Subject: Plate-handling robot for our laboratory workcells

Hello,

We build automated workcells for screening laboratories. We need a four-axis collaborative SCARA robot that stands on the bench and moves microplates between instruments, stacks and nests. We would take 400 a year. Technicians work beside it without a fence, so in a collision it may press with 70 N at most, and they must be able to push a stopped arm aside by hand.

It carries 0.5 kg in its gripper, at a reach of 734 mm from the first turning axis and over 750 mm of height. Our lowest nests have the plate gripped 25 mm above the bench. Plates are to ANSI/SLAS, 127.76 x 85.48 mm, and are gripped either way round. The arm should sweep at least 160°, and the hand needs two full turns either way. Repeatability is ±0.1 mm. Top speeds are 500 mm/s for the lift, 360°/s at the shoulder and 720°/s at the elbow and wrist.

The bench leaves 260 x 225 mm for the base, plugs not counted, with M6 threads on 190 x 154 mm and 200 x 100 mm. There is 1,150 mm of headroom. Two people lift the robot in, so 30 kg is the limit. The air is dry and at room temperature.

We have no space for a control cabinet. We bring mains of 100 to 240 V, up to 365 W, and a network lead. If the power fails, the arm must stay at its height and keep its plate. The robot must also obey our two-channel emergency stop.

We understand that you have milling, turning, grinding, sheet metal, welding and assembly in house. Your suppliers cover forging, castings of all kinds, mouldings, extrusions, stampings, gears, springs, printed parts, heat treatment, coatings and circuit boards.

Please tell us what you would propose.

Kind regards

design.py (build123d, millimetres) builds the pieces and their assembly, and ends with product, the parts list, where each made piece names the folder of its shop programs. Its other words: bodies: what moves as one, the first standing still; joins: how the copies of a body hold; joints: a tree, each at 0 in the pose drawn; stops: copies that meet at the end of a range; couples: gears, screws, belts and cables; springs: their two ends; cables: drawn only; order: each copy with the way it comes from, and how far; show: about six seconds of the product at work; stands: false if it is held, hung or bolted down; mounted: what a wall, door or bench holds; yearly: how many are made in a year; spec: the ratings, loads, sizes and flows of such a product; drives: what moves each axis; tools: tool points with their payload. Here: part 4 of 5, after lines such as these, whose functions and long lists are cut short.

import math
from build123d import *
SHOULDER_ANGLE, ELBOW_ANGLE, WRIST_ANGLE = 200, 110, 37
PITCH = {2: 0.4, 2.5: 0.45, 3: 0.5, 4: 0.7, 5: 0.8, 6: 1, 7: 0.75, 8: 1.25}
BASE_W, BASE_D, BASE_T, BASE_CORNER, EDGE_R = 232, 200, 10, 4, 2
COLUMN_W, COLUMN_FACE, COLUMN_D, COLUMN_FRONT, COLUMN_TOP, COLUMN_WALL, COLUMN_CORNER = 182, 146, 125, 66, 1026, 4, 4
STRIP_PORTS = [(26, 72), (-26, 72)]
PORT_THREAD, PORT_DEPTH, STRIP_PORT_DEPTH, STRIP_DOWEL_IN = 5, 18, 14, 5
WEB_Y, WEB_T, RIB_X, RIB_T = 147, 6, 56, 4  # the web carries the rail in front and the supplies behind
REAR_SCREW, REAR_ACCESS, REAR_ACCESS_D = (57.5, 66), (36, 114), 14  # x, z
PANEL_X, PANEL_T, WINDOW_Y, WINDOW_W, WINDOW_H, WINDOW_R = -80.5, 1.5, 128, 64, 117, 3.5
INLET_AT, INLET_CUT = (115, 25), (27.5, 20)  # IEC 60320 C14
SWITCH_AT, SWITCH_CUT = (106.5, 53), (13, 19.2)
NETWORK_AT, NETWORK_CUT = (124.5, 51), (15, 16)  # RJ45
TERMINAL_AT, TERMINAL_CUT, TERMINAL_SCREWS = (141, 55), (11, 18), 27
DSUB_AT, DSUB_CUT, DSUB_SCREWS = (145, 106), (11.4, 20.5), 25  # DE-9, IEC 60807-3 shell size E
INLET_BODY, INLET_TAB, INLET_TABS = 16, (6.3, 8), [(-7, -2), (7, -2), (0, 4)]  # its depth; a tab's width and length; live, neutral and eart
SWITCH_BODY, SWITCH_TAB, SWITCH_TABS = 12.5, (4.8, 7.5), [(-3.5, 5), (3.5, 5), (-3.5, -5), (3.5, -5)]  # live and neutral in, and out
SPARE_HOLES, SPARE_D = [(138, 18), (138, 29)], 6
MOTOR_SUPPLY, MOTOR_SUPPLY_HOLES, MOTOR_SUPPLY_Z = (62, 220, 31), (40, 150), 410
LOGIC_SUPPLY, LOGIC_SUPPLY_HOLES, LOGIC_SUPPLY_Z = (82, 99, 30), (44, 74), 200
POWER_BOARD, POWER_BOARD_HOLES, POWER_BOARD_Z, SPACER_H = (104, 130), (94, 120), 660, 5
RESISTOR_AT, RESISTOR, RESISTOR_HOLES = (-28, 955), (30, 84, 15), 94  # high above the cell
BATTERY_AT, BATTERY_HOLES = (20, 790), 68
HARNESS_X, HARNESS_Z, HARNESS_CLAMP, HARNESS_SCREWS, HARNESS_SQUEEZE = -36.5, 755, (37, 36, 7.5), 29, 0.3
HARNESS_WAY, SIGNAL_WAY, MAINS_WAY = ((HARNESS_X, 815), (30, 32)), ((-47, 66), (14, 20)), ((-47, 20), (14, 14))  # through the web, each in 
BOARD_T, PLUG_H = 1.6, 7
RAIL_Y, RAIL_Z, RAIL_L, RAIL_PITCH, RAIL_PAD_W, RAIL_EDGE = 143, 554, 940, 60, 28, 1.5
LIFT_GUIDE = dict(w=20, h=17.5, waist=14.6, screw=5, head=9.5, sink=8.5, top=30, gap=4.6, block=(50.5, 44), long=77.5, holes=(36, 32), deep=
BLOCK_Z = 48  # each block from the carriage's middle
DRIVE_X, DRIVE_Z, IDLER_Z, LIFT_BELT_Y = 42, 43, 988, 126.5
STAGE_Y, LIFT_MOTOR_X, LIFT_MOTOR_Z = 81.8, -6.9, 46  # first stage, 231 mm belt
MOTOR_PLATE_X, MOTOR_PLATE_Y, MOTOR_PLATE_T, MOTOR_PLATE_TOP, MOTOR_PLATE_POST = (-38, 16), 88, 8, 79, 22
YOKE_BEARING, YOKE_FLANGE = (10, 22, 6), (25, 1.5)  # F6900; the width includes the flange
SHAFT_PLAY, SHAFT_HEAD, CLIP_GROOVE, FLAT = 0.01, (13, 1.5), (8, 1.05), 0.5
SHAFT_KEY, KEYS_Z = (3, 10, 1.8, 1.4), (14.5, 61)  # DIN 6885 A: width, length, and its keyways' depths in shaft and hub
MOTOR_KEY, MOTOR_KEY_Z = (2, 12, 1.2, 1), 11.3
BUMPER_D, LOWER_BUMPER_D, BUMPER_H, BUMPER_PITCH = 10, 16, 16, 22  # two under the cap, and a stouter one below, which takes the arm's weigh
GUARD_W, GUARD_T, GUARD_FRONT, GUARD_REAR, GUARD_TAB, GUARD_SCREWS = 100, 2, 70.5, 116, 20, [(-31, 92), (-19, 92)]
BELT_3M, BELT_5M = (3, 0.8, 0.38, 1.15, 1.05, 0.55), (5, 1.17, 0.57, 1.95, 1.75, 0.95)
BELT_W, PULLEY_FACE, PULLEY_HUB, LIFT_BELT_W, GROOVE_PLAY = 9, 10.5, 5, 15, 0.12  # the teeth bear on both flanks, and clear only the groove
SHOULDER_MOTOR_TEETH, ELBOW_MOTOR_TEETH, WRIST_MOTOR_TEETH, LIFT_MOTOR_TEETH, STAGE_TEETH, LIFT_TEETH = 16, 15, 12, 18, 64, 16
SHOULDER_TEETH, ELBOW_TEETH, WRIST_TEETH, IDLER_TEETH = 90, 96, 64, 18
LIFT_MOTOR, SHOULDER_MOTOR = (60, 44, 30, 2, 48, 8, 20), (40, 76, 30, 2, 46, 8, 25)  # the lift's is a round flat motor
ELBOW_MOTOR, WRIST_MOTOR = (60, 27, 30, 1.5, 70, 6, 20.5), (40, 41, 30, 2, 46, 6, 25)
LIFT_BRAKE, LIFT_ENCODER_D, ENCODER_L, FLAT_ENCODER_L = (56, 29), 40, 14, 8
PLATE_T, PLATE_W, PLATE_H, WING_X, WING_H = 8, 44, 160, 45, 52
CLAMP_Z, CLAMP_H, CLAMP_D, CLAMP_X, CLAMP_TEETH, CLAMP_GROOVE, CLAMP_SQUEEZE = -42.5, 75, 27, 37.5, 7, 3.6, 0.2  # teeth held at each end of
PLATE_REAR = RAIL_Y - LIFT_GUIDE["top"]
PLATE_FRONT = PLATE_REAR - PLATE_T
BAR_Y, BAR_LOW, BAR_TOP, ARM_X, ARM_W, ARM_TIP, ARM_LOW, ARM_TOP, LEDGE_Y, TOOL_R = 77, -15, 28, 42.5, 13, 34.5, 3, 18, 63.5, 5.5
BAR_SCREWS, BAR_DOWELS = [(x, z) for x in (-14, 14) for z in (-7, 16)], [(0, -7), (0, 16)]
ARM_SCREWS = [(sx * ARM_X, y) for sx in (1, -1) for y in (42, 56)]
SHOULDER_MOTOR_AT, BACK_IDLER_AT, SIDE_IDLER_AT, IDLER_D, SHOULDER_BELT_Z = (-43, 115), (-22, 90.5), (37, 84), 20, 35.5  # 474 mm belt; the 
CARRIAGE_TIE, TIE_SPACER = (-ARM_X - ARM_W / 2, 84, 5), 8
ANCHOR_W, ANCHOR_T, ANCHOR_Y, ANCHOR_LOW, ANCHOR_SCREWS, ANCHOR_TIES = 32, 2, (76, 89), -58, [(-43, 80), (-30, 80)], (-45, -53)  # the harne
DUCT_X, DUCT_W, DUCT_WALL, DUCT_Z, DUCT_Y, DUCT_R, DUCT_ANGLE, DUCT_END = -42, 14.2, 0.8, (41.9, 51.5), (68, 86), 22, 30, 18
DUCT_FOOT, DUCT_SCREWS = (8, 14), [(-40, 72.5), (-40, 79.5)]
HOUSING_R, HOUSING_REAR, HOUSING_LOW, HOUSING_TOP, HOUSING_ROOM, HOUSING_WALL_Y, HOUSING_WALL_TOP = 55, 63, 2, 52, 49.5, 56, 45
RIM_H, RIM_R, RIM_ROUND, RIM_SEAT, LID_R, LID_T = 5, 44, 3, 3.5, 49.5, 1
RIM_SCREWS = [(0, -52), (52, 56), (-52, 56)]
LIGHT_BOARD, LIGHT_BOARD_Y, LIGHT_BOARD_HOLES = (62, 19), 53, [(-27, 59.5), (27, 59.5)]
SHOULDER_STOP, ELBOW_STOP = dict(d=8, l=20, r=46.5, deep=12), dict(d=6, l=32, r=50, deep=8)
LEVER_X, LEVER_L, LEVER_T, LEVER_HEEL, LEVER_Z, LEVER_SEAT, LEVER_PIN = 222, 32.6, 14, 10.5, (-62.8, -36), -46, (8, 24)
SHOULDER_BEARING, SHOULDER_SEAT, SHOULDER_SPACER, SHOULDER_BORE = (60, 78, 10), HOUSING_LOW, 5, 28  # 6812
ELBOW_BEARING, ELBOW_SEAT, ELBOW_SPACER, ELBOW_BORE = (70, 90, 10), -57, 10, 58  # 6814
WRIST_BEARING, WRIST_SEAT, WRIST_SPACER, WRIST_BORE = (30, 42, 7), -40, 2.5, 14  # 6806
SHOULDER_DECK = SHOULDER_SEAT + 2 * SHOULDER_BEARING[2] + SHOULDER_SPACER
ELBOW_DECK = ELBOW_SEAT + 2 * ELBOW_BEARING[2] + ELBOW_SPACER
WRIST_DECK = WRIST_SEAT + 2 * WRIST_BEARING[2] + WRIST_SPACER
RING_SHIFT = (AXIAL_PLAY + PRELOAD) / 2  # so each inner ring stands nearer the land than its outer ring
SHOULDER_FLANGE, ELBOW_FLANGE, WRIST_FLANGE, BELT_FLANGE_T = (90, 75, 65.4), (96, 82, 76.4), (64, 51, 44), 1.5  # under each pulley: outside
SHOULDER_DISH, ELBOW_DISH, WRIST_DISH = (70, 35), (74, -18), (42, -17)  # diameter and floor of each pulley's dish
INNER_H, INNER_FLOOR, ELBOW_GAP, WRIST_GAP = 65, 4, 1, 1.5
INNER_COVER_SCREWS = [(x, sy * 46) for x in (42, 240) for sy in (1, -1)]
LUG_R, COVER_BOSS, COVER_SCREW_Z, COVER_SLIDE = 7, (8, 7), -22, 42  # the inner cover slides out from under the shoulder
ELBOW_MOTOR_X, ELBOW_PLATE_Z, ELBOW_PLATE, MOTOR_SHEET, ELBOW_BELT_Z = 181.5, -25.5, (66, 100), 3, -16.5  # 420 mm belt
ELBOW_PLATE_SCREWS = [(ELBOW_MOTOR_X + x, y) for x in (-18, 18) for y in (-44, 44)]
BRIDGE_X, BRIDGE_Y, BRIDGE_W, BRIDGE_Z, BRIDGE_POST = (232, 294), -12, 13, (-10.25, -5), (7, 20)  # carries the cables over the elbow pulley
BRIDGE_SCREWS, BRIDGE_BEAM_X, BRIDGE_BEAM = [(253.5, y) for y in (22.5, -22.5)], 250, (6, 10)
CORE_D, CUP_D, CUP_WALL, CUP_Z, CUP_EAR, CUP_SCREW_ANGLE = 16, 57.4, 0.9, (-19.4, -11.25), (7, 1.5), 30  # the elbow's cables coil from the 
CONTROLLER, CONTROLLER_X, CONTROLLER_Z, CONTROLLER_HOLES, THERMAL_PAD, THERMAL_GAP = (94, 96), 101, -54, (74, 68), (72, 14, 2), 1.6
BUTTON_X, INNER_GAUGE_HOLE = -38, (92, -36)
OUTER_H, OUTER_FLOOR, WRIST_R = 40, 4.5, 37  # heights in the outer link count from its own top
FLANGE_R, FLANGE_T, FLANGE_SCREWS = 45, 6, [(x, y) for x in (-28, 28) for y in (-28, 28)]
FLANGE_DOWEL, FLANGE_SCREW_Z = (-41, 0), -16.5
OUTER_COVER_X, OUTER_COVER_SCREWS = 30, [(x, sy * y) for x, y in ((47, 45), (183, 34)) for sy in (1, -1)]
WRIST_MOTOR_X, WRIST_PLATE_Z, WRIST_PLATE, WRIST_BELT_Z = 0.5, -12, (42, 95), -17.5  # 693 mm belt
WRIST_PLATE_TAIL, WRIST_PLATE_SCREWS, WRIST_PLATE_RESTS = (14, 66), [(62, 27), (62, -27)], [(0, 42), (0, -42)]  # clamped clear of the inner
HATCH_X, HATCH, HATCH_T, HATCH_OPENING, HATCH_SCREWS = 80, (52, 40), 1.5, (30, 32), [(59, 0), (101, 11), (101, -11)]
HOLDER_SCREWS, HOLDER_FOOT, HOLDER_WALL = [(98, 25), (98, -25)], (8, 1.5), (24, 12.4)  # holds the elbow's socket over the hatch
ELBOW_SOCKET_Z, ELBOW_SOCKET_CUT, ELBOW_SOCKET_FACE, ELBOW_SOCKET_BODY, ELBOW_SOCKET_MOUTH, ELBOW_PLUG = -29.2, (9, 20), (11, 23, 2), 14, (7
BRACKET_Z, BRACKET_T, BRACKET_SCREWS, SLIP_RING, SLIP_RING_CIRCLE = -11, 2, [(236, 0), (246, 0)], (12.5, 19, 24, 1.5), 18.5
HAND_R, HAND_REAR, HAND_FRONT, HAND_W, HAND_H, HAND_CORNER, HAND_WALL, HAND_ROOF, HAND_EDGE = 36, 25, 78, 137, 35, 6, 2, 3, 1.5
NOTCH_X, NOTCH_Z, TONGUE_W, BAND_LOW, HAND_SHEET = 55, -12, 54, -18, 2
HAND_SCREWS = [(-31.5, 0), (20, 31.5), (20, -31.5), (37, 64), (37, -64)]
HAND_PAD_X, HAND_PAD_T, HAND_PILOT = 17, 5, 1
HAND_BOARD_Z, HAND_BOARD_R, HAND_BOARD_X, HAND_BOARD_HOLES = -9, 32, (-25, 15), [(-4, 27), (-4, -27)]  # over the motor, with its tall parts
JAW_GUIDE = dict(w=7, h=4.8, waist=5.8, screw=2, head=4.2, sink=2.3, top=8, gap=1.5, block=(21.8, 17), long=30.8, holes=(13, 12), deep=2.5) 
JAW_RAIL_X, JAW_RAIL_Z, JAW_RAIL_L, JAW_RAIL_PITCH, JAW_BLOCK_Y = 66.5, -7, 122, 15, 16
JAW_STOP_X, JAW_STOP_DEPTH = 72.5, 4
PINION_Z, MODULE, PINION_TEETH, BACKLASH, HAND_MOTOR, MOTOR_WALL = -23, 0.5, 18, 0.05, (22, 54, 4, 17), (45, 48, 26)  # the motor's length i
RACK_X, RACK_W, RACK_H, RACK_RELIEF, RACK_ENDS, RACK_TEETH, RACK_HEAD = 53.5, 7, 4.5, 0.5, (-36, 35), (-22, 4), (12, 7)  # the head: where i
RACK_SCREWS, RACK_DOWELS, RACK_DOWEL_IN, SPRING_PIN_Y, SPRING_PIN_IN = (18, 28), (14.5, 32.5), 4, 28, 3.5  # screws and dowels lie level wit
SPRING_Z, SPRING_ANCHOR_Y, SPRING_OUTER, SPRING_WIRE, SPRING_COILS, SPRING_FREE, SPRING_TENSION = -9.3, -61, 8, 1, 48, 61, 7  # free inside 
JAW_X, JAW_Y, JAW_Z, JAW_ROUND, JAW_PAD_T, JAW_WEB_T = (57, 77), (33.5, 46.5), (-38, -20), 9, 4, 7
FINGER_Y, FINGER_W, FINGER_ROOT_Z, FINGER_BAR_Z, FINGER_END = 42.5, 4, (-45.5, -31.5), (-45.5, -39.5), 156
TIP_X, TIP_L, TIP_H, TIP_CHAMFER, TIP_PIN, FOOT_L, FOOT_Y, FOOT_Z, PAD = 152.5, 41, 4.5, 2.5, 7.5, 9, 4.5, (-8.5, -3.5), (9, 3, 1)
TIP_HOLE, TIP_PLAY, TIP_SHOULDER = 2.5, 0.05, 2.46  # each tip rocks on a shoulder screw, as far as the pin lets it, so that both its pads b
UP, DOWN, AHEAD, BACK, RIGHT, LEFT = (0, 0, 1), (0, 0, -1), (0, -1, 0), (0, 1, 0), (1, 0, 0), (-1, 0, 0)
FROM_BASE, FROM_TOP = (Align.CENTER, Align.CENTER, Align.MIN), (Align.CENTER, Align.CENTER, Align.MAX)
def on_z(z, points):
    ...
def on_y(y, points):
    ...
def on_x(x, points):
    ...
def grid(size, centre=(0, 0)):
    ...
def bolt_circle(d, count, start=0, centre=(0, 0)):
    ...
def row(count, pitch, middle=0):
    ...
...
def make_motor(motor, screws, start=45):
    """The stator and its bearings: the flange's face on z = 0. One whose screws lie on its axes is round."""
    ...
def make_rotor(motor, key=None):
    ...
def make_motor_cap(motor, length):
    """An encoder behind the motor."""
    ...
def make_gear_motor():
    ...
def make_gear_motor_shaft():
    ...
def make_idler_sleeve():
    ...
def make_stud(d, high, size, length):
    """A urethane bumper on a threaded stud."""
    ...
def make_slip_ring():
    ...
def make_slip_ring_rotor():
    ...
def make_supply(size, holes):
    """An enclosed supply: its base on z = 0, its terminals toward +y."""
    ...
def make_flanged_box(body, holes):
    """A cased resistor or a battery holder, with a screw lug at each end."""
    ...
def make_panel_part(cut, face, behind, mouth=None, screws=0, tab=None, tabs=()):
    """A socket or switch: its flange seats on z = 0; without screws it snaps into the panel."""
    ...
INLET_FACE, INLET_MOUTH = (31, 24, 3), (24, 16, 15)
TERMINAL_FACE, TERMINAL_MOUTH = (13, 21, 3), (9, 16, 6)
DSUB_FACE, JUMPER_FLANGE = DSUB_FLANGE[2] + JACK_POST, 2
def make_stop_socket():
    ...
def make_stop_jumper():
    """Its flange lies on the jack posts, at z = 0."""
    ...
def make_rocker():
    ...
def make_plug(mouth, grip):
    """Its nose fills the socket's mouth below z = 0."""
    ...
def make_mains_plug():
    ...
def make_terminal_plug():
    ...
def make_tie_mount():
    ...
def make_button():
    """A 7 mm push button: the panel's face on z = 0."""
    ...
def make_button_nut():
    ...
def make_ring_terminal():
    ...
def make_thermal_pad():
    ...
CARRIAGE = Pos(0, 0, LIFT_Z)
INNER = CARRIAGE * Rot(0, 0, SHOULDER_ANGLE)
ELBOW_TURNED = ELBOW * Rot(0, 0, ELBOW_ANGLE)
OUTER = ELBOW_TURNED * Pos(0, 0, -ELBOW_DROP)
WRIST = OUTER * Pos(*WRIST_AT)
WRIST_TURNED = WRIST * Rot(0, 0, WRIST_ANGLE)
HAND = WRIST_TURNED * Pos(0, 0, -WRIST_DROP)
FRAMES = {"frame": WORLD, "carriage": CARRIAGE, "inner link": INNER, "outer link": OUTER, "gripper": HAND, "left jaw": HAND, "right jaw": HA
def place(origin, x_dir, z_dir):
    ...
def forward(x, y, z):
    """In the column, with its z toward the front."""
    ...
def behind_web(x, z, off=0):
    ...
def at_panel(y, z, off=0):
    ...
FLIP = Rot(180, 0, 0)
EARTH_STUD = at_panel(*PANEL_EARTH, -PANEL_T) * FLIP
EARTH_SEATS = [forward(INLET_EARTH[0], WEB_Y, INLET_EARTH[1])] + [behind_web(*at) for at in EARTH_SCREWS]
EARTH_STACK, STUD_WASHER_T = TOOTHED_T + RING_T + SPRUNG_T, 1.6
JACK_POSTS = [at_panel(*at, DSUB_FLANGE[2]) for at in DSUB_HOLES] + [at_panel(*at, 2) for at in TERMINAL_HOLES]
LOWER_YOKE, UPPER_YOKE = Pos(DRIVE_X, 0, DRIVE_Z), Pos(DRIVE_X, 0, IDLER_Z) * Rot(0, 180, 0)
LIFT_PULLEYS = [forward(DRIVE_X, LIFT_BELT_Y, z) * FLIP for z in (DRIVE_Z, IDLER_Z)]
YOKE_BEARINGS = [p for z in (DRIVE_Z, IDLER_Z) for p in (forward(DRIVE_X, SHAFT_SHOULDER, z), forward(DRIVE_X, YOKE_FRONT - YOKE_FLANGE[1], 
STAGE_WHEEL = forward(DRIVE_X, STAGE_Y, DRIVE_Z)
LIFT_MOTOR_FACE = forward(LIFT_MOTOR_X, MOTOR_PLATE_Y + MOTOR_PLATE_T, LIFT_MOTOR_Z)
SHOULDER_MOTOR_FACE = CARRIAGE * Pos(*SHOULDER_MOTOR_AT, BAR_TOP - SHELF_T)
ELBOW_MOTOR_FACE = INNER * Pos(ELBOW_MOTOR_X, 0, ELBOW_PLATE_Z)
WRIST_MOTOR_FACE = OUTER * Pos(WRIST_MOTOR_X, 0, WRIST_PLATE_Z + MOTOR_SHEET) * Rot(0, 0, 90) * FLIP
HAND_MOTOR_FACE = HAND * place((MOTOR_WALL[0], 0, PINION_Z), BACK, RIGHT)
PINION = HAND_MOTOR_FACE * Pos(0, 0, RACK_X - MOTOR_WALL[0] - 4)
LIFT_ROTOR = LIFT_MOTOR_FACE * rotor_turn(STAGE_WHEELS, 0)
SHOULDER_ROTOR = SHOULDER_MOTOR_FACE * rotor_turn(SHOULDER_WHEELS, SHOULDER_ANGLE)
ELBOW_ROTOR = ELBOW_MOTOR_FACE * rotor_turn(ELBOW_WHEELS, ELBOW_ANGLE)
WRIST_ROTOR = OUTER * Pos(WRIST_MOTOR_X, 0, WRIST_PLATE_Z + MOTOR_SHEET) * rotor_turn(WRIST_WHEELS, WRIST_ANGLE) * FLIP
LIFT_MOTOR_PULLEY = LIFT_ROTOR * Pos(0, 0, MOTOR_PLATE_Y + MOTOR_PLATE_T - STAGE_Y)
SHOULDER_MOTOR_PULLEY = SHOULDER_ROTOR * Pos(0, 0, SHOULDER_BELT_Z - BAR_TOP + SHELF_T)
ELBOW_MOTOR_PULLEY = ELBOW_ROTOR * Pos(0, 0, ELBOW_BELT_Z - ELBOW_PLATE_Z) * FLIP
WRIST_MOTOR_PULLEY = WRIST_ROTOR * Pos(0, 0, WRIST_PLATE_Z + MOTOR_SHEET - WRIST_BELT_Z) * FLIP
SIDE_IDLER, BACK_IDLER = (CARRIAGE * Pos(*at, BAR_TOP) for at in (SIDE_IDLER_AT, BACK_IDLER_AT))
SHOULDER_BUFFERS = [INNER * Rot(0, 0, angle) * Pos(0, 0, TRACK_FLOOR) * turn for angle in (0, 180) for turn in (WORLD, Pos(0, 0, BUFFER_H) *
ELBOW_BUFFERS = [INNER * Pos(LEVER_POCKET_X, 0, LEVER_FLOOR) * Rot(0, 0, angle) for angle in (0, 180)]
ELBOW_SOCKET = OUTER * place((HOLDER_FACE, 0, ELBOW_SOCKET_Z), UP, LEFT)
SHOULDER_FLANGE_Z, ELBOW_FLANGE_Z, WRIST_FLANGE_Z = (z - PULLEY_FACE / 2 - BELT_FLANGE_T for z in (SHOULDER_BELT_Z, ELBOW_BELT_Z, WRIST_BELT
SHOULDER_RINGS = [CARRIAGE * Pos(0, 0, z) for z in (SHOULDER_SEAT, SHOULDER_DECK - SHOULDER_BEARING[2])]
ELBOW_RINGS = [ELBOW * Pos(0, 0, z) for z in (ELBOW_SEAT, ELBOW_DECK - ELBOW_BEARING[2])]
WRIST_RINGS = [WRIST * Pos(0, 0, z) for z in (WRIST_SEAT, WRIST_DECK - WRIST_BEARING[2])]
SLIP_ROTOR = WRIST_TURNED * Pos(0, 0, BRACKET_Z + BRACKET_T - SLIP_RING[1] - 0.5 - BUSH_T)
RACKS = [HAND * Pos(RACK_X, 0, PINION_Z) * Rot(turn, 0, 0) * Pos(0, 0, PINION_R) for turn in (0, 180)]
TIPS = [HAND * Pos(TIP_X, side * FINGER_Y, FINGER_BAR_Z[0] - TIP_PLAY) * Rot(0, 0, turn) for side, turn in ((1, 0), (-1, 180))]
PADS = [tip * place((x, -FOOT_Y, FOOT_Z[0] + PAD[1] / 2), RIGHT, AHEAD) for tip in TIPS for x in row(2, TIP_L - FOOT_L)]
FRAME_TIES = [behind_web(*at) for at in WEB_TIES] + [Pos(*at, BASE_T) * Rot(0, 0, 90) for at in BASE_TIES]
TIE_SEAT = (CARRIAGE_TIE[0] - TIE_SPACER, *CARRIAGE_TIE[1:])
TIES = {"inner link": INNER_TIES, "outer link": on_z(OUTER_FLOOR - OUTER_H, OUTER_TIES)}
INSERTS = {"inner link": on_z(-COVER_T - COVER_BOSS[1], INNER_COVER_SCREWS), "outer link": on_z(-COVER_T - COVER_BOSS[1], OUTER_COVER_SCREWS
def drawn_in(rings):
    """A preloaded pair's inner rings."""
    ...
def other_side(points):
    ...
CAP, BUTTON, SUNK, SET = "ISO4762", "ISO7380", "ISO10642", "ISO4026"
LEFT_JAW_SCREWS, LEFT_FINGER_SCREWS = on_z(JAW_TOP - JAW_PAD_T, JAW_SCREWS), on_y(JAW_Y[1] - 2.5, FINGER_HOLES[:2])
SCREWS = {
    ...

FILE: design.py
    "Block screw": (CAP, 5, 8, "carriage", on_y(PLATE_FRONT + 5.2, BLOCK_SCREWS), AHEAD),
    "Carriage screw": (CAP, 5, 30, "carriage", on_y(BAR_Y + 5.5, BAR_SCREWS), AHEAD),
    "Belt clamp screw": (CAP, 4, 16, "carriage", on_y(PLATE_FRONT, CLAMP_SCREWS), AHEAD),
    "Clamp plate screw": (CAP, 3, 20, "carriage", on_x(WING_X, CLAMP_PLATE_SCREWS), RIGHT),
    "Housing screw": (BUTTON, 5, 20, "carriage", on_z(SHOULDER_DECK, ARM_SCREWS), UP),
    "Idler screw": (BUTTON, 5, 25, "carriage", on_z(BAR_TOP + IDLER_H, [SIDE_IDLER_AT, BACK_IDLER_AT]), UP),
    "Shoulder motor screw": (BUTTON, 4, 12, "carriage", on_z(BAR_TOP, SHOULDER_MOTOR_SCREWS), UP),
    "Anchor screw": (BUTTON, 3, 8, "carriage", on_z(BAR_LOW - ANCHOR_T, ANCHOR_SCREWS), DOWN),
    "Duct screw": (SUNK, 3, 20, "carriage", on_z(DUCT_Z[0] + DUCT_WALL, DUCT_SCREWS), UP),
    "Rim screw": (BUTTON, 2.5, 8, "carriage", on_z(HOUSING_TOP + RIM_SEAT, RIM_SCREWS), UP),
    "Light board screw": (BUTTON, 2.5, 6, "carriage", on_z(HOUSING_WALL_TOP + BOARD_T, LIGHT_BOARD_HOLES), UP),
    "Carriage tie screw": (BUTTON, 3, 16, "carriage", [(TIE_SEAT[0] - 2, *TIE_SEAT[1:])], LEFT),
    "Shoulder bolt": (CAP, 4, 30, "inner link", on_z(SHOULDER_BOLT_Z, SHOULDER_BOLTS), UP),
    "Shoulder pulley screw": (CAP, 4, 12, "inner link", on_z(SHOULDER_DISH[1], SHOULDER_PULLEY_SCREWS), UP),
    "Shoulder flange screw": (SUNK, 2, 6, "inner link", on_z(SHOULDER_FLANGE_Z, flange_screws(SHOULDER_FLANGE)), DOWN),
    "Bridge screw": (BUTTON, 3, 25, "inner link", on_z(ELBOW_DECK + BRIDGE_POST[1], BRIDGE_SCREWS), UP),
    "Elbow motor screw": (BUTTON, 4, 8, "inner link", on_z(ELBOW_PLATE_Z + MOTOR_SHEET, motor_screws(ELBOW_MOTOR, 4, (ELBOW_MOTOR_X, 0))), UP),
    "Elbow plate screw": (CAP, 3, 8, "inner link", on_z(ELBOW_PLATE_Z + MOTOR_SHEET, ELBOW_PLATE_SCREWS), UP),
    "Controller screw": (BUTTON, 3, 6, "inner link", on_z(CONTROLLER_Z + BOARD_T, CONTROLLER_SCREWS), UP),
    "Inner tie screw": (BUTTON, 3, 6, "inner link", [(x, y, z + 2) for x, y, z in TIES["inner link"]], UP),
    "Inner cover screw": (CAP, 3, 16, "inner link", on_z(COVER_SCREW_Z, INNER_COVER_SCREWS), DOWN),
    "Elbow pulley screw": (CAP, 3, 12, "outer link", on_z(ELBOW_DROP + ELBOW_DISH[1], ELBOW_PULLEY_SCREWS), UP),
    "Elbow flange screw": (SUNK, 2, 6, "outer link", on_z(ELBOW_DROP + ELBOW_FLANGE_Z, flange_screws(ELBOW_FLANGE)), DOWN),
    "Cup screw": (BUTTON, 3, 6, "outer link", on_z(ELBOW_DROP + ELBOW_DISH[1] + CUP_EAR[1], CUP_SCREWS), UP),
    "Socket holder screw": (BUTTON, 3, 5, "outer link", on_z(OUTER_FLOOR - OUTER_H + HOLDER_FOOT[1], HOLDER_SCREWS), UP),
    "Elbow bolt": (CAP, 4, 16, "outer link", on_z(FLANGE_SCREW_Z, FLANGE_SCREWS), DOWN),
    "Wrist motor screw": (BUTTON, 4, 8, "outer link", on_z(WRIST_PLATE_Z, motor_screws(WRIST_MOTOR, 2, (WRIST_MOTOR_X, 0))), DOWN),
    "Wrist plate screw": (BUTTON, 3, 8, "outer link", on_z(WRIST_PLATE_Z + MOTOR_SHEET, WRIST_PLATE_SCREWS), UP),
    "Bracket screw": (BUTTON, 3, 8, "outer link", on_z(BRACKET_Z + BRACKET_T, BRACKET_SCREWS), UP),
    "Slip ring screw": (CAP, 2, 4, "outer link", on_z(BRACKET_Z + BRACKET_T + SLIP_RING[3], bolt_circle(SLIP_RING_CIRCLE, 3, 0, WRIST_AT)), UP),
    "Hatch screw": (SUNK, 2, 4, "outer link", on_z(-OUTER_H, HATCH_SCREWS), DOWN),
    "Outer tie screw": (BUTTON, 3, 6, "outer link", [(x, y, z + 2) for x, y, z in TIES["outer link"]], UP),
    "Outer cover screw": (CAP, 3, 16, "outer link", on_z(COVER_SCREW_Z, OUTER_COVER_SCREWS), DOWN),
    "Wrist pulley screw": (CAP, 3, 10, "gripper", on_z(WRIST_DROP + WRIST_DISH[1], WRIST_PULLEY_SCREWS), UP),
    "Wrist flange screw": (SUNK, 2, 6, "gripper", on_z(WRIST_DROP + WRIST_FLANGE_Z, flange_screws(WRIST_FLANGE)), DOWN),
    "Wrist bolt": (CAP, 3, 10, "gripper", on_z(-HAND_PAD_T, WRIST_BOLTS), DOWN),
    "Gripper cover screw": (SUNK, 2.5, 6, "gripper", on_z(-HAND_H - HAND_SHEET, HAND_SCREWS), DOWN),
    "Gripper board screw": (BUTTON, 2.5, 6, "gripper", on_z(HAND_BOARD_Z - BOARD_T, HAND_BOARD_HOLES), DOWN),
    "Jaw rail screw": (CAP, 2, 6, "gripper", on_z(JAW_RAIL_Z - JAW_GUIDE["h"] + JAW_GUIDE["sink"], JAW_RAIL_SCREWS), DOWN),
    "Gripper motor screw": (CAP, 2, 6, "gripper", on_x(MOTOR_WALL[1], HAND_MOTOR_SCREWS), RIGHT),
    "Left jaw screw": (CAP, 2, 6, "left jaw", LEFT_JAW_SCREWS, DOWN),
    "Left rack screw": (CAP, 2, 12, "left jaw", on_x(RACK_X - RACK_W / 2, [(y, PINION_Z) for y in RACK_SCREWS]), LEFT),
    "Left finger screw": (CAP, 2.5, 10, "left jaw", LEFT_FINGER_SCREWS, BACK),
    "Right jaw screw": (CAP, 2, 6, "right jaw", other_side(LEFT_JAW_SCREWS), DOWN),
    "Right rack screw": (CAP, 2, 12, "right jaw", on_x(RACK_X - RACK_W / 2, [(-y, PINION_Z) for y in RACK_SCREWS]), LEFT),
    "Right finger screw": (CAP, 2.5, 10, "right jaw", other_side(LEFT_FINGER_SCREWS), AHEAD),
}

# Each bought pulley's set screw bears on its shaft's flat: the pulley's place, the shaft, the hub's middle, the body
LIFT_FACE = LIFT_BELT_W + 2
SET_SCREWS = [
    (LIFT_PULLEYS[0], YOKE_BEARING[0], set_screw_z(LIFT_FACE, 1), "lift shaft"),
    (LIFT_PULLEYS[1], YOKE_BEARING[0], set_screw_z(LIFT_FACE, 1), "lift idler"),
    (STAGE_WHEEL, YOKE_BEARING[0], set_screw_z(PULLEY_FACE, 0), "lift shaft"),
    (LIFT_MOTOR_PULLEY, LIFT_MOTOR[5], set_screw_z(PULLEY_FACE, 1), "lift rotor"),
    (SHOULDER_MOTOR_PULLEY, SHOULDER_MOTOR[5], set_screw_z(PULLEY_FACE, 1), "shoulder rotor"),
    (ELBOW_MOTOR_PULLEY, ELBOW_MOTOR[5], set_screw_z(PULLEY_FACE, 1), "elbow rotor"),
    (WRIST_MOTOR_PULLEY, WRIST_MOTOR[5], set_screw_z(PULLEY_FACE, 1), "wrist rotor"),
]


def each(piece, places):
    return [at * piece for at in places]


def screws(name):
    standard, size, length, body, points, way = SCREWS[name]
    return each(make_screw(standard, size, length), [FRAMES[body] * at for at in facing(points, way)])


def standing(on, way=UP):
    return [FRAMES[body] * at for body, points in on.items() for at in facing(points, way)]


if __name__ == "__main__":
    assembly = Compound(children=[
        make_base_plate(),  # Base plate-1
        make_column(),  # Column-1
        Pos(0, 0, COLUMN_TOP) * make_top_cap(),  # Top cap-1
        make_front_strip(),  # Front strip-1
        *each(make_dowel(3, 10), [Pos(x, y, BASE_T - STRIP_DOWEL_IN) for x, y in STRIP_PORTS]),  # Strip dowel
        make_rear_cover(),  # Rear cover-1
        at_panel(WINDOW_Y, BASE_T, -PANEL_T) * make_connector_panel(),  # Connector panel-1
        at_panel(*INLET_AT) * make_panel_part(INLET_CUT, INLET_FACE, INLET_BODY, INLET_MOUTH, tab=INLET_TAB, tabs=INLET_TABS),  # Mains inlet-1
        at_panel(*INLET_AT, INLET_FACE[2]) * make_mains_plug(),  # Mains plug-1
        at_panel(*SWITCH_AT) * make_panel_part(SWITCH_CUT, (15, 21, 2), SWITCH_BODY, tab=SWITCH_TAB, tabs=SWITCH_TABS),  # Mains switch-1
        at_panel(*SWITCH_AT, 2) * make_rocker(),  # Switch rocker-1
        at_panel(*NETWORK_AT) * make_panel_part(NETWORK_CUT, (17, 18, 2), 16, (11.9, 8.4, 14)),  # Network socket-1
        at_panel(*TERMINAL_AT) * make_panel_part(TERMINAL_CUT, TERMINAL_FACE, 10, TERMINAL_MOUTH, TERMINAL_SCREWS),  # Terminal socket-1
        at_panel(*TERMINAL_AT, TERMINAL_FACE[2]) * make_terminal_plug(),  # Terminal plug-1
        at_panel(*DSUB_AT) * make_stop_socket(),  # Stop socket-1
        at_panel(*DSUB_AT, DSUB_FACE) * make_stop_jumper(),  # Stop jumper-1
        *each(make_jack_post(), JACK_POSTS),  # Jack post
        *each(make_nut(2.5), facing(on_x(PANEL_X, DSUB_HOLES + TERMINAL_HOLES), RIGHT)),  # Socket nut
        *each(make_hole_plug(), [at_panel(*at) for at in SPARE_HOLES]),  # Hole plug
        EARTH_STUD * make_weld_stud(),  # Earth stud-1
        EARTH_STUD * make_tube(12, 6.4, STUD_WASHER_T),  # Earth washer-1
        EARTH_STUD * Pos(0, 0, STUD_WASHER_T + RING_T + SPRUNG_T) * make_nut(4),  # Earth nut-1
        behind_web(*REAR_ACCESS) * make_fuse_holder(),  # Fuse holder-1
        behind_web(0, MOTOR_SUPPLY_Z) * make_supply(MOTOR_SUPPLY, MOTOR_SUPPLY_HOLES),  # Motor supply-1
        behind_web(0, LOGIC_SUPPLY_Z) * make_supply(LOGIC_SUPPLY, LOGIC_SUPPLY_HOLES),  # Logic supply-1
        behind_web(0, POWER_BOARD_Z, SPACER_H) * make_power_board(),  # Power board-1

        *each(make_tube(6, 3.2, SPACER_H), [behind_web(*p) for p in POWER_BOARD_SCREWS]),  # Board spacer
        behind_web(*RESISTOR_AT) * make_flanged_box(RESISTOR, RESISTOR_HOLES),  # Brake resistor-1
        behind_web(*BATTERY_AT) * make_flanged_box((18, 58, 18), BATTERY_HOLES),  # Encoder battery-1
        *each(make_toothed_washer(), EARTH_SEATS),  # Toothed washer
        *each(make_ring_terminal(), [at * Pos(0, 0, TOOTHED_T) * Rot(0, 0, -90) for at in EARTH_SEATS] + [EARTH_STUD * Pos(0, 0, STUD_WASHER_T) * Rot(0, 0, 90)]),  # Earth terminal
        *each(make_spring_washer(), [at * Pos(0, 0, TOOTHED_T + RING_T) for at in EARTH_SEATS] + [EARTH_STUD * Pos(0, 0, STUD_WASHER_T + RING_T)]),  # Spring washer
        forward(HARNESS_X, WEB_Y, HARNESS_Z) * make_harness_clamp(),  # Harness clamp-1
        behind_web(*HARNESS_WAY[0], -WEB_T) * make_grommet(HARNESS_WAY[1]),  # Harness grommet-1
        behind_web(*SIGNAL_WAY[0], -WEB_T) * make_grommet(SIGNAL_WAY[1]),  # Signal grommet-1
        behind_web(*MAINS_WAY[0], -WEB_T) * make_grommet(MAINS_WAY[1]),  # Mains grommet-1
        place((0, RAIL_Y, RAIL_Z), UP, AHEAD) * make_rail(LIFT_GUIDE, RAIL_L, len(RAIL_HOLES), RAIL_PITCH),  # Lift rail-1
        make_lift_motor_plate(),  # Lift motor plate-1
        make_drive_guard(),  # Drive guard-1
        Pos(0, 0, MOTOR_PLATE_TOP + GUARD_T) * make_mains_cover(),  # Mains cover-1
        LIFT_MOTOR_FACE * make_motor(LIFT_MOTOR, 4, 0),  # Lift motor-1
        LIFT_MOTOR_FACE * Pos(0, 0, -LIFT_MOTOR[1]) * make_tube(LIFT_BRAKE[0], 0, LIFT_BRAKE[1], FROM_TOP),  # Lift brake-1
        LIFT_MOTOR_FACE * Pos(0, 0, -LIFT_MOTOR[1] - LIFT_BRAKE[1]) * make_tube(LIFT_ENCODER_D, 0, ENCODER_L, FROM_TOP),  # Lift encoder-1
        LIFT_ROTOR * make_rotor(LIFT_MOTOR, MOTOR_KEY),  # Lift rotor-1
        LIFT_ROTOR * place((MOTOR_KEY[2] - LIFT_MOTOR[5] / 2, 0, MOTOR_KEY_Z), UP, LEFT) * make_key(MOTOR_KEY),  # Motor key-1
        LIFT_MOTOR_PULLEY * make_stock_pulley(LIFT_MOTOR_TEETH, LIFT_MOTOR[5], 16, key=MOTOR_KEY),  # Lift motor pulley-1
        *each(make_pulley_yoke(), [LOWER_YOKE, UPPER_YOKE]),  # Pulley yoke
        *each(make_yoke_plate(), [behind_web(DRIVE_X, z) for z in (DRIVE_Z - YOKE_SCREW_Z, IDLER_Z + YOKE_SCREW_Z)]),  # Yoke plate
        behind_web(DRIVE_X, JACK_Z) * make_jack_block(),  # Jack block-1
        *each(make_outer_ring(YOKE_BEARING, YOKE_FLANGE), YOKE_BEARINGS),  # Yoke bearing outer
        *each(make_inner_ring(YOKE_BEARING), YOKE_BEARINGS),  # Yoke bearing inner
        forward(DRIVE_X, SHAFT_SHOULDER, DRIVE_Z) * make_drive_shaft(),  # Drive shaft-1
        forward(DRIVE_X, SHAFT_SHOULDER, IDLER_Z) * make_idler_shaft(),  # Idler shaft-1
        *each(make_clip(), [forward(DRIVE_X, SHAFT_SHOULDER - CLIP_Z, z) * Rot(0, 0, 180) for z in (DRIVE_Z, IDLER_Z)]),  # Shaft clip
        *each(make_stock_pulley(LIFT_TEETH, YOKE_BEARING[0], 18, BELT_5M, LIFT_FACE, key=SHAFT_KEY), LIFT_PULLEYS),  # Lift pulley
        *each(make_key(SHAFT_KEY), [place((DRIVE_X + KEY_FLOOR, SHAFT_SHOULDER - z, DRIVE_Z), AHEAD, LEFT) for z in KEYS_Z]),  # Shaft key
        STAGE_WHEEL * make_stock_pulley(STAGE_TEETH, YOKE_BEARING[0], 18, flange=0, key=SHAFT_KEY),  # Stage wheel-1
        forward(0, STAGE_Y, 0) * make_belt(STAGE_WHEELS, BELT_3M, BELT_W, 0),  # Stage belt-1
        forward(0, LIFT_BELT_Y, 0) * make_belt(LIFT_WHEELS, BELT_5M, LIFT_BELT_W, 0),  # Lift belt-1
        Pos(LOWER_BUMPER) * make_stud(LOWER_BUMPER_D, BUMPER_H, 4, 6),  # Lower bumper-1
        *each(make_stud(BUMPER_D, BUMPER_H, 4, 6), [Pos(*at, COLUMN_TOP) * FLIP for at in UPPER_BUMPERS]),  # Lift bumper
        *each(make_guide_block(LIFT_GUIDE), [CARRIAGE * place((0, RAIL_Y, z), UP, AHEAD) for z in (-BLOCK_Z, BLOCK_Z)]),  # Lift block
        CARRIAGE * make_carriage_plate(),  # Carriage plate-1
        CARRIAGE * make_carriage(),  # Carriage-1
        *each(make_dowel(4, 10), [CARRIAGE * at for at in facing(on_y(PLATE_REAR - 2, BAR_DOWELS), AHEAD)]),  # Carriage dowel
        CARRIAGE * make_belt_clamp(),  # Belt clamp-1
        CARRIAGE * place((CLAMP_PLATE_X, LIFT_BELT_Y, CLAMP_Z), AHEAD, LEFT) * make_clamp_plate(),  # Clamp plate-1
        SHOULDER_MOTOR_FACE * make_motor(SHOULDER_MOTOR, 2),  # Shoulder motor-1
        SHOULDER_MOTOR_FACE * Pos(0, 0, -SHOULDER_MOTOR[1]) * make_motor_cap(SHOULDER_MOTOR, ENCODER_L),  # Shoulder encoder-1
        SHOULDER_ROTOR * make_rotor(SHOULDER_MOTOR),  # Shoulder rotor-1
        SHOULDER_MOTOR_PULLEY * make_stock_pulley(SHOULDER_MOTOR_TEETH, SHOULDER_MOTOR[5], 16),  # Shoulder motor pulley-1
        SIDE_IDLER * make_idler_sleeve(),  # Idler pulley sleeve-1
        SIDE_IDLER * Pos(0, 0, IDLER_H / 2) * Rot(0, 0, meshed_angle(SHOULDER_WHEELS, BELT_3M, SHOULDER_ANGLE, 1)) * make_idler(rim_d(IDLER_TEETH), IDLER_TEETH),  # Idler pulley-1
        BACK_IDLER * make_idler_sleeve(),  # Idler sleeve-1
        BACK_IDLER * Pos(0, 0, IDLER_H / 2) * make_idler(IDLER_D),  # Idler roller-1
        CARRIAGE * make_harness_anchor(),  # Harness anchor-1
        CARRIAGE * forward(HARNESS_X, ANCHOR_Y[1], sum(ANCHOR_TIES) / 2) * make_anchor_pad(),  # Anchor pad-1
        CARRIAGE * make_cable_duct(),  # Cable duct-1
        CARRIAGE * Pos(0, 0, SHOULDER_BELT_Z) * make_belt(SHOULDER_WHEELS, BELT_3M, BELT_W, SHOULDER_ANGLE),  # Shoulder belt-1
        CARRIAGE * make_shoulder_housing(),  # Shoulder housing-1
        CARRIAGE * Pos(0, LIGHT_BOARD_Y, HOUSING_WALL_TOP) * make_light_board(),  # Light board-1
        CARRIAGE * Pos(0, 0, HOUSING_TOP) * make_light_rim(),  # Light rim-1
        CARRIAGE * Pos(0, 0, HOUSING_TOP + RIM_H) * make_shoulder_cap(),  # Shoulder cap-1
        *each(make_outer_ring(SHOULDER_BEARING), SHOULDER_RINGS),  # Shoulder bearing outer
        *each(make_inner_ring(SHOULDER_BEARING), drawn_in(SHOULDER_RINGS)),  # Shoulder bearing inner
        SHOULDER_RINGS[0] * Pos(0, 0, SHOULDER_BEARING[2] + RING_SHIFT) * make_shoulder_spacer(),  # Shoulder spacer-1
        INNER * make_shoulder_shaft(),  # Shoulder shaft-1
        INNER * Pos(0, 0, SHOULDER_DECK + SHAFT_ABOVE) * make_shoulder_shim(),  # Shoulder shim-1
        INNER * make_shoulder_pulley(),  # Shoulder pulley-1
        INNER * Pos(0, 0, SHOULDER_FLANGE_Z) * make_shoulder_flange(),  # Shoulder flange-1
        INNER * make_inner_link(),  # Inner link-1
        INNER * make_inner_cover(),  # Inner cover-1
        *each(make_dowel(3, 10), [INNER * Pos(*SHOULDER_DOWEL, -5), OUTER * Pos(*FLANGE_DOWEL, -FLANGE_T - 5)]),  # Link dowel
        INNER * make_shoulder_stop_ring(),  # Shoulder stop ring-1
        INNER * Pos(LEVER_X, 0, 0) * make_elbow_stop_lever(),  # Elbow stop lever-1
        INNER * Pos(LEVER_X, 0, LEVER_Z[1] - LEVER_PIN[1]) * make_dowel(*LEVER_PIN),  # Lever pin-1
        OUTER * Pos(ELBOW_PIN) * make_dowel(ELBOW_STOP["d"], ELBOW_STOP["l"]),  # Elbow stop pin-1
        *each(make_shoulder_buffer(), SHOULDER_BUFFERS),  # Shoulder buffer
        *each(make_elbow_buffer(), ELBOW_BUFFERS),  # Elbow buffer
        *each(make_tube(4, 3, 4, FROM_TOP), standing(INSERTS, DOWN)),  # Cover insert
        *each(make_tie_mount(), [CARRIAGE * place(TIE_SEAT, BACK, LEFT)] + standing(TIES) + FRAME_TIES),  # Tie mount
        CARRIAGE * place(CARRIAGE_TIE, BACK, LEFT) * make_tube(6, 3.2, TIE_SPACER),  # Tie spacer-1
        INNER * Pos(CONTROLLER_X, 0, CONTROLLER_Z) * make_controller_board(),  # Controller board-1
        INNER * Pos(CONTROLLER_X, 0, CONTROLLER_Z - THERMAL_GAP) * make_thermal_pad(),  # Thermal pad-1
        INNER * Pos(BUTTON_X, 0, -INNER_H) * FLIP * make_button(),  # Brake button-1
        INNER * Pos(BUTTON_X, 0, -INNER_H) * FLIP * make_button_nut(),  # Button nut-1
        ELBOW_MOTOR_FACE * make_elbow_motor_plate(),  # Elbow motor plate-1
        ELBOW_MOTOR_FACE * make_motor(ELBOW_MOTOR, 4),  # Elbow motor-1
        ELBOW_MOTOR_FACE * Pos(0, 0, -ELBOW_MOTOR[1]) * make_motor_cap(ELBOW_MOTOR, FLAT_ENCODER_L),  # Elbow encoder-1
        ELBOW_ROTOR * make_rotor(ELBOW_MOTOR),  # Elbow rotor-1
        ELBOW_MOTOR_PULLEY * make_stock_pulley(ELBOW_MOTOR_TEETH, ELBOW_MOTOR[5], 13),  # Elbow motor pulley-1
        INNER * Pos(0, 0, ELBOW_BELT_Z) * make_belt(ELBOW_WHEELS, BELT_3M, BELT_W, ELBOW_ANGLE),  # Elbow belt-1
        *each(make_outer_ring(ELBOW_BEARING), ELBOW_RINGS),  # Elbow bearing outer
        *each(make_inner_ring(ELBOW_BEARING), drawn_in(ELBOW_RINGS)),  # Elbow bearing inner
        ELBOW_RINGS[0] * Pos(0, 0, ELBOW_BEARING[2] + RING_SHIFT) * make_elbow_spacer(),  # Elbow spacer-1
        INNER * make_cable_bridge(),  # Cable bridge-1
        ELBOW_TURNED * make_elbow_hub(),  # Elbow hub-1
        ELBOW_TURNED * Pos(0, 0, ELBOW_DECK + SHAFT_ABOVE) * make_elbow_shim(),  # Elbow shim-1
        ELBOW_TURNED * make_elbow_pulley(),  # Elbow pulley-1
        ELBOW_TURNED * make_cable_cup(),  # Cable cup-1
        ELBOW_TURNED * Pos(0, 0, ELBOW_FLANGE_Z) * make_elbow_flange(),  # Elbow flange-1
        OUTER * make_outer_link(),  # Outer link-1
        OUTER * make_outer_cover(),  # Outer cover-1
        OUTER * Pos(0, 0, -OUTER_H) * make_belt_hatch(),  # Belt hatch-1
        OUTER * make_socket_holder(),  # Socket holder-1
        ELBOW_SOCKET * make_panel_part(ELBOW_SOCKET_CUT, ELBOW_SOCKET_FACE, ELBOW_SOCKET_BODY, ELBOW_SOCKET_MOUTH),  # Elbow socket-1
        ELBOW_SOCKET * Pos(0, 0, ELBOW_SOCKET_FACE[2]) * make_plug(ELBOW_SOCKET_MOUTH, ELBOW_PLUG),  # Elbow plug-1
        OUTER * Pos(WRIST_MOTOR_X, 0, WRIST_PLATE_Z) * make_wrist_motor_plate(),  # Wrist motor plate-1
        WRIST_MOTOR_FACE * make_motor(WRIST_MOTOR, 2),  # Wrist motor-1
        WRIST_MOTOR_FACE * Pos(0, 0, -WRIST_MOTOR[1]) * make_motor_cap(WRIST_MOTOR, ENCODER_L),  # Wrist encoder-1
        WRIST_ROTOR * make_rotor(WRIST_MOTOR),  # Wrist rotor-1
        WRIST_MOTOR_PULLEY * make_stock_pulley(WRIST_MOTOR_TEETH, WRIST_MOTOR[5], 13),  # Motor pulley-1
        OUTER * Pos(0, 0, WRIST_BELT_Z) * make_belt(WRIST_WHEELS, BELT_3M, BELT_W, WRIST_ANGLE),  # Wrist belt-1
        *each(make_outer_ring(WRIST_BEARING), WRIST_RINGS),  # Wrist bearing outer
        *each(make_inner_ring(WRIST_BEARING), drawn_in(WRIST_RINGS)),  # Wrist bearing inner
        WRIST_RINGS[0] * Pos(0, 0, WRIST_BEARING[2] + RING_SHIFT) * make_wrist_spacer(),  # Wrist spacer-1
        WRIST * Pos(0, 0, BRACKET_Z) * make_slip_ring_bracket(),  # Slip ring bracket-1
        WRIST * Pos(0, 0, BRACKET_Z + BRACKET_T) * make_slip_ring(),  # Slip ring-1
        SLIP_ROTOR * make_slip_ring_rotor(),  # Slip ring rotor-1
        SLIP_ROTOR * make_slip_ring_bush(),  # Slip ring bush-1
        WRIST_TURNED * make_wrist_shaft(),  # Wrist shaft-1
        WRIST_TURNED * Pos(0, 0, WRIST_DECK + SHAFT_ABOVE) * make_wrist_shim(),  # Wrist shim-1
        WRIST_TURNED * make_wrist_pulley(),  # Wrist pulley-1
        WRIST_TURNED * Pos(0, 0, WRIST_FLANGE_Z) * make_wrist_flange(),  # Wrist flange-1
        HAND * make_gripper_housing(),  # Gripper housing-1
        HAND * make_gripper_cover(),  # Gripper cover-1
        HAND * Pos(0, 0, HAND_BOARD_Z) * FLIP * make_gripper_board(),  # Gripper board-1
        HAND * Pos(*WRIST_DOWEL, -HAND_PAD_T) * make_dowel(2, 8),  # Wrist dowel-1
        HAND_MOTOR_FACE * make_gear_motor(),  # Gripper motor-1
        HAND_MOTOR_FACE * make_gear_motor_shaft(),  # Gripper rotor-1
        PINION * make_pinion(),  # Pinion-1
        PINION * place((HAND_MOTOR[2] / 2 - FLAT + 2, 0, PINION_SCREW_Z), UP, RIGHT) * make_screw(SET, 2, 2),  # Pinion screw-1

        HAND * place((JAW_RAIL_X, 0, JAW_RAIL_Z), BACK, DOWN) * make_rail(JAW_GUIDE, JAW_RAIL_L, len(JAW_RAIL_SCREWS), JAW_RAIL_PITCH),  # Jaw rail-1
        *each(make_guide_block(JAW_GUIDE), [HAND * place((JAW_RAIL_X, y, JAW_RAIL_Z), BACK, DOWN) for y in (JAW_BLOCK_Y, -JAW_BLOCK_Y)]),  # Jaw block
        *each(make_dowel(3, 10), [HAND * Pos(x, y, JAW_RAIL_Z + JAW_STOP_DEPTH) * FLIP for x, y in JAW_STOPS]),  # Jaw stop
        HAND * make_left_jaw(),  # Left jaw-1
        HAND * make_right_jaw(),  # Right jaw-1
        *each(make_rack(), RACKS),  # Rack
        *each(make_dowel(2, 8), [HAND * place((JAW_X[0] + RACK_DOWEL_IN, side * y, PINION_Z), BACK, LEFT) for side in (1, -1) for y in RACK_DOWELS]),  # Rack dowel
        *each(make_spring_pin(), [HAND * Pos(RACK_X, SPRING_ANCHOR_Y, -1.5) * FLIP, RACKS[0] * Pos(0, SPRING_PIN_Y, RACK_H - SPRING_PIN_IN)]),  # Spring pin
        HAND * place((RACK_X, SPRING_ANCHOR_Y + 1, SPRING_Z), RIGHT, BACK) * make_closing_spring(),  # Closing spring-1
        HAND * make_left_finger(),  # Left finger-1
        HAND * make_right_finger(),  # Right finger-1
        *each(make_finger_tip(), TIPS),  # Finger tip
        TIPS[0] * Pos(0, 0, -TIP_H - TIP_PLAY) * FLIP * make_tip_screw(),  # Left tip screw-1
        TIPS[1] * Pos(0, 0, -TIP_H - TIP_PLAY) * FLIP * make_tip_screw(),  # Right tip screw-1
        *each(make_slotted_pin(2, 10), [HAND * Pos(TIP_X - TIP_PIN, side * FINGER_Y, FINGER_BAR_Z[1]) for side in (1, -1)]),  # Tip pin
        *each(make_finger_pad(), PADS),  # Finger pad
        *each(make_screw(SET, 3, 4), [at * place((shaft / 2 - FLAT + 4, 0, z), UP, RIGHT) for at, shaft, z, _ in SET_SCREWS]),  # Set screw
        *screws("Levelling screw"),  # Levelling screw
        *screws("Column screw"),  # Column screw
        *screws("Cap screw"),  # Cap screw
        *screws("Strip top screw"),  # Strip top screw
        *screws("Motor plate screw"),  # Motor plate screw
        *screws("Rail screw"),  # Rail screw
        *screws("Supply screw"),  # Supply screw
        *screws("Power board screw"),  # Power board screw
        *screws("Holder screw"),  # Holder screw
        *screws("Harness clamp screw"),  # Harness clamp screw
        *screws("Web tie screw"),  # Web tie screw
        *screws("Base tie screw"),  # Base tie screw
        *screws("Inlet earth screw"),  # Inlet earth screw
        *screws("Earth screw"),  # Earth screw
        *screws("Panel screw"),  # Panel screw
        *screws("Jumper screw"),  # Jumper screw
        *screws("Rear cover screw"),  # Rear cover screw
        *screws("Yoke screw"),  # Yoke screw
        *screws("Jack block screw"),  # Jack block screw
        *screws("Jack screw"),  # Jack screw
        *screws("Lift motor screw"),  # Lift motor screw
        *screws("Guard screw"),  # Guard screw
        *screws("Block screw"),  # Block screw
        *screws("Carriage screw"),  # Carriage screw
        *screws("Belt clamp screw"),  # Belt clamp screw
        *screws("Clamp plate screw"),  # Clamp plate screw
        *screws("Housing screw"),  # Housing screw
        *screws("Idler screw"),  # Idler screw
        *screws("Shoulder motor screw"),  # Shoulder motor screw
        *screws("Anchor screw"),  # Anchor screw
        *screws("Duct screw"),  # Duct screw
        *screws("Rim screw"),  # Rim screw
        *screws("Light board screw"),  # Light board screw
        *screws("Carriage tie screw"),  # Carriage tie screw
        *screws("Shoulder bolt"),  # Shoulder bolt
        *screws("Shoulder pulley screw"),  # Shoulder pulley screw
        *screws("Shoulder flange screw"),  # Shoulder flange screw
        *screws("Bridge screw"),  # Bridge screw
        *screws("Elbow motor screw"),  # Elbow motor screw
        *screws("Elbow plate screw"),  # Elbow plate screw
        *screws("Controller screw"),  # Controller screw
        *screws("Inner tie screw"),  # Inner tie screw
        *screws("Inner cover screw"),  # Inner cover screw
        *screws("Elbow pulley screw"),  # Elbow pulley screw
        *screws("Elbow flange screw"),  # Elbow flange screw
        *screws("Cup screw"),  # Cup screw
        *screws("Socket holder screw"),  # Socket holder screw
        *screws("Elbow bolt"),  # Elbow bolt
        *screws("Wrist motor screw"),  # Wrist motor screw
        *screws("Wrist plate screw"),  # Wrist plate screw
        *screws("Bracket screw"),  # Bracket screw
        *screws("Slip ring screw"),  # Slip ring screw
        *screws("Hatch screw"),  # Hatch screw
        *screws("Outer tie screw"),  # Outer tie screw
        *screws("Outer cover screw"),  # Outer cover screw
        *screws("Wrist pulley screw"),  # Wrist pulley screw
        *screws("Wrist flange screw"),  # Wrist flange screw
        *screws("Wrist bolt"),  # Wrist bolt
        *screws("Gripper cover screw"),  # Gripper cover screw
        *screws("Gripper board screw"),  # Gripper board screw
        *screws("Jaw rail screw"),  # Jaw rail screw
        *screws("Gripper motor screw"),  # Gripper motor screw
        *screws("Left jaw screw"),  # Left jaw screw
        *screws("Left rack screw"),  # Left rack screw
        *screws("Left finger screw"),  # Left finger screw
        *screws("Right jaw screw"),  # Right jaw screw
        *screws("Right rack screw"),  # Right rack screw
        *screws("Right finger screw"),  # Right finger screw
    ])


# ---------------------------------------------------------------- the product

WHITE, BLACK_ANODISED = "#f4f5fa paint", "black anodised"
AL, EXTRUDED, SHEET_AL, CAST_AL, STAINLESS, STEEL = "aluminium 6061-T6", "aluminium 6063-T6", "aluminium 5052-H32", "aluminium A356", "stainless steel 304", "free-cutting steel 11SMnPb30"
MADE = {
    (AL, WHITE): ["Base plate", "Top cap", "Shoulder housing", "Gripper housing"],
    (EXTRUDED, WHITE): ["Column", "Front strip", "Rear cover"],
    (SHEET_AL, WHITE): ["Shoulder cap", "Belt hatch", "Gripper cover"],
    (CAST_AL, WHITE): ["Inner link", "Outer link"],
    ("ABS", WHITE): ["Inner cover", "Outer cover"],
    (AL, BLACK_ANODISED): ["Lift motor plate", "Pulley yoke", "Carriage plate", "Carriage", "Belt clamp", "Harness clamp", "Jack block", "Shoulder stop ring"],
    (AL, "aluminium"): ["Shoulder pulley", "Elbow pulley", "Wrist pulley", "Shoulder spacer", "Elbow spacer", "Wrist spacer", "Left jaw", "Right jaw"],
    ("aluminium 7075-T6", "aluminium"): ["Elbow hub"],
    (STEEL, "blackened steel"): ["Drive shaft", "Idler shaft", "Shoulder shaft", "Wrist shaft", "Rack"],
    (STAINLESS, "stainless steel"): ["Connector panel", "Clamp plate", "Yoke plate", "Shoulder flange", "Elbow flange", "Wrist flange", "Elbow motor plate", "Wrist motor plate", "Slip ring bracket", "Shoulder shim", "Elbow shim", "Wrist shim"],
    ("stainless steel 303", "stainless steel"): ["Finger tip"],
    ("brass C360", "brass"): ["Pinion"],
    ("acrylic", "clear"): ["Light rim"],
    ("rubber NBR", "black rubber"): ["Finger pad", "Slip ring bush", "Anchor pad"],
    ("spring steel", "steel"): ["Closing spring"],
    ("FR4", "green plastic"): ["Controller board", "Power board", "Light board", "Gripper board"],
    ("stainless steel 420", "stainless steel"): ["Left finger", "Right finger"],
    (SHEET_AL, BLACK_ANODISED): ["Drive guard", "Harness anchor"],
    ("PC V0", "black plastic"): ["Mains cover"],
    ("PA12", "black plastic"): ["Cable duct", "Cable bridge", "Cable cup", "Socket holder"],
    ("rubber", "black rubber"): ["Shoulder buffer", "Elbow buffer"],
    ("steel C45", "blackened steel"): ["Elbow stop lever"],
}


def bought(name, material, finish, grams, **more):
    return {"bought": name, "material": material, "finish": finish, "grams": grams, **more}


def threads(points, way, size, depth, male=False):
    return [{"male": male, "d": size, "pitch": PITCH[size], "from": list(p), "to": [a - depth * b for a, b in zip(p, way)]} for p in points]


def servo(axis, name, motor, screws, grams, start=45):
    """The case, rotor and encoder of one bought motor."""
    return {
        f"{axis} motor": bought(name, "steel", "black paint", round(0.7 * grams), threads=threads(on_z(0, motor_screws(motor, screws, start=start)), UP, 4, 10)),
        f"{axis} rotor": bought(name, "steel", "steel", round(0.2 * grams)),
        f"{axis} encoder": bought(name, "PA6", "black plastic", round(0.1 * grams)),
    }


def ball_bearing(joint, name, sizes, grams):
    name = "sealed ball bearing {}, {} x {} x {}".format(name, *sizes)
    return {f"{joint} bearing outer": bought(name, "bearing steel", "steel", 0.65 * grams), f"{joint} bearing inner": bought(name, "bearing steel", "steel", 0.35 * grams)}


def stock_pulley(profile, teeth, bore, hub, grams, material="aluminium 6061", face=PULLEY_FACE, flange=1, key=None):
    name = f"timing pulley {profile}, {teeth} teeth, bore {bore}" + " with keyway" * bool(key)
    finish = "blackened steel" if material == "steel" else BLACK_ANODISED
    return bought(name, material, finish, grams, threads=threads([(hub / 2, 0, set_screw_z(face, flange))], RIGHT, 3, (hub - bore) / 2))


def belt(profile, wheels, form, width):
    teeth = round(belt_length(wheels) / form[0])
    name = f"timing belt round-tooth {form[0]} mm, {profile}, {width} wide, {teeth * form[0]} long, {teeth} teeth"
    return bought(name, "rubber", "black rubber", round(teeth * form[0] ** 2 * width / 1350), flexible=True)


def guide_threads(guide):
    return threads(on_z(guide["top"], grid(guide["holes"])), UP, guide["screw"], guide["deep"])


LIFT_SERVO = "flat brushless servo motor, 60 round x 44, 200 W frame wound for 48 V, 0.5 N m at 2.3 A, keyed shaft, with 24 V spring-applied brake 1 N m, 56 x 29, and absolute encoder"
LIFT_RAIL, JAW_RAIL = f"profile rail and two carriages 20, {RAIL_L} long, 17.8 kN", f"profile rail and two carriages miniature 7, long, {JAW_RAIL_L} long, 1.37 kN"
GEAR_MOTOR = "brushless gear motor, 22 x 64 mm: motor 24 V 12 W, 11 mN m, two-stage planetary 29:1, 0.22 N m, with encoder"
SLIP, ROCKER = "capsule slip ring, 12.5 mm, 12 ways of 2 A", "lit rocker switch 21 x 15, 2-pole, 6 A, 250 V"
IDLER, TOOTHED_IDLER = f"smooth flanged belt idler on ball bearings, {IDLER_D} across, bore 5", f"flanged idler pulley GT 3M on ball bearings, {IDLER_TEETH} teeth, bore 5"
TIP_SCREW = bought(f"precision shoulder screw {TIP_HOLE} x {TIP_SCREW_L}, M2, stainless", STAINLESS, "stainless steel", 0.4, threads=threads([(0, 0, -TIP_SCREW_L)], UP, 2, TIP_SCREW_THREAD, True))
BOUGHT = {
    **servo("Lift", LIFT_SERVO, LIFT_MOTOR, 4, 600, 0),
    "Lift brake": bought(LIFT_SERVO, "steel", "black paint", 330),
    **servo("Shoulder", "brushless servo motor, 40 mm flange, 150 W frame wound for 48 V, 0.48 N m at 1.6 A, with absolute encoder", SHOULDER_MOTOR, 2, 600),
    **servo("Elbow", "flat brushless servo motor, 60 mm flange, 100 W frame wound for 48 V, 0.28 N m at 1.4 A, with absolute encoder", ELBOW_MOTOR, 4, 470),
    **servo("Wrist", "brushless servo motor, 40 mm flange, 50 W frame wound for 48 V, 0.16 N m at 0.7 A, with absolute encoder", WRIST_MOTOR, 2, 320),
    "Gripper motor": bought(GEAR_MOTOR, "steel", "steel", 120, threads=threads([(x, 0, 0) for x in row(2, HAND_MOTOR[3])], UP, 2, 4)),
    "Gripper rotor": bought(GEAR_MOTOR, "steel", "steel", 2),
    **ball_bearing("Yoke", "F6900 with flange", YOKE_BEARING, 11),
    **ball_bearing("Shoulder", "6812", SHOULDER_BEARING, 105),
    **ball_bearing("Elbow", "6814", ELBOW_BEARING, 134),
    **ball_bearing("Wrist", "6806", WRIST_BEARING, 25),
    "Lift rail": bought(LIFT_RAIL, "bearing steel", "ground steel", 2080),
    "Lift block": bought(LIFT_RAIL, "bearing steel", "ground steel", 300, threads=guide_threads(LIFT_GUIDE)),
    "Jaw rail": bought(JAW_RAIL, "bearing steel", "ground steel", 27),
    "Jaw block": bought(JAW_RAIL, "bearing steel", "ground steel", 15, threads=guide_threads(JAW_GUIDE)),
    "Lift pulley": stock_pulley("HTD 5M", LIFT_TEETH, YOKE_BEARING[0], 18, 20, face=LIFT_FACE, key=SHAFT_KEY),
    "Stage wheel": stock_pulley("GT 3M", STAGE_TEETH, YOKE_BEARING[0], 18, 78, flange=0, key=SHAFT_KEY),
    "Lift motor pulley": stock_pulley("GT 3M", LIFT_MOTOR_TEETH, LIFT_MOTOR[5], 16, 22, "steel", key=MOTOR_KEY),
    "Shoulder motor pulley": stock_pulley("GT 3M", SHOULDER_MOTOR_TEETH, SHOULDER_MOTOR[5], 16, 17, "steel"),
    "Elbow motor pulley": stock_pulley("GT 3M", ELBOW_MOTOR_TEETH, ELBOW_MOTOR[5], 13, 6),
    "Motor pulley": stock_pulley("HTD 3M", WRIST_MOTOR_TEETH, WRIST_MOTOR[5], 13, 10, "steel"),
    "Lift belt": belt("HTD", LIFT_WHEELS, BELT_5M, LIFT_BELT_W),
    "Stage belt": belt("GT", STAGE_WHEELS, BELT_3M, BELT_W),  # a GT belt of this width works at up to 180 N: peak torque is 142 N here, 168 at the shoulder, 111 at the elbow
    "Shoulder belt": belt("GT", SHOULDER_WHEELS, BELT_3M, BELT_W),
    "Elbow belt": belt("GT", ELBOW_WHEELS, BELT_3M, BELT_W),
    "Wrist belt": belt("HTD", WRIST_WHEELS, BELT_3M, BELT_W),
    "Idler sleeve": bought(IDLER, "steel", "steel", 4),
    "Idler roller": bought(IDLER, "steel", "steel", 14),
    "Idler pulley sleeve": bought(TOOTHED_IDLER, "steel", "steel", 4),
    "Idler pulley": bought(TOOTHED_IDLER, "steel", "steel", 9),
    "Slip ring": bought(SLIP, "PA6", "black plastic", 8),
    "Slip ring rotor": bought(SLIP, "PA6", "black plastic", 2),
    "Lift bumper": bought(f"urethane bumper {BUMPER_D} x {BUMPER_H}, 90 Shore A, on an M4 stud", "TPU", "black rubber", 2, threads=threads([(0, 0, 0)], UP, 4, 6, True)),
    "Lower bumper": bought(f"urethane bumper {LOWER_BUMPER_D} x {BUMPER_H}, 90 Shore A, on a steel disc with an M4 stud", "TPU", "black rubber", 6, threads=threads([(0, 0, 0)], UP, 4, 6, True)),
    "Lever pin": bought("hardened dowel pin 8 m6 x 24, steel, ISO 8734", "hardened steel, 60 HRC", "ground steel", 9.4),
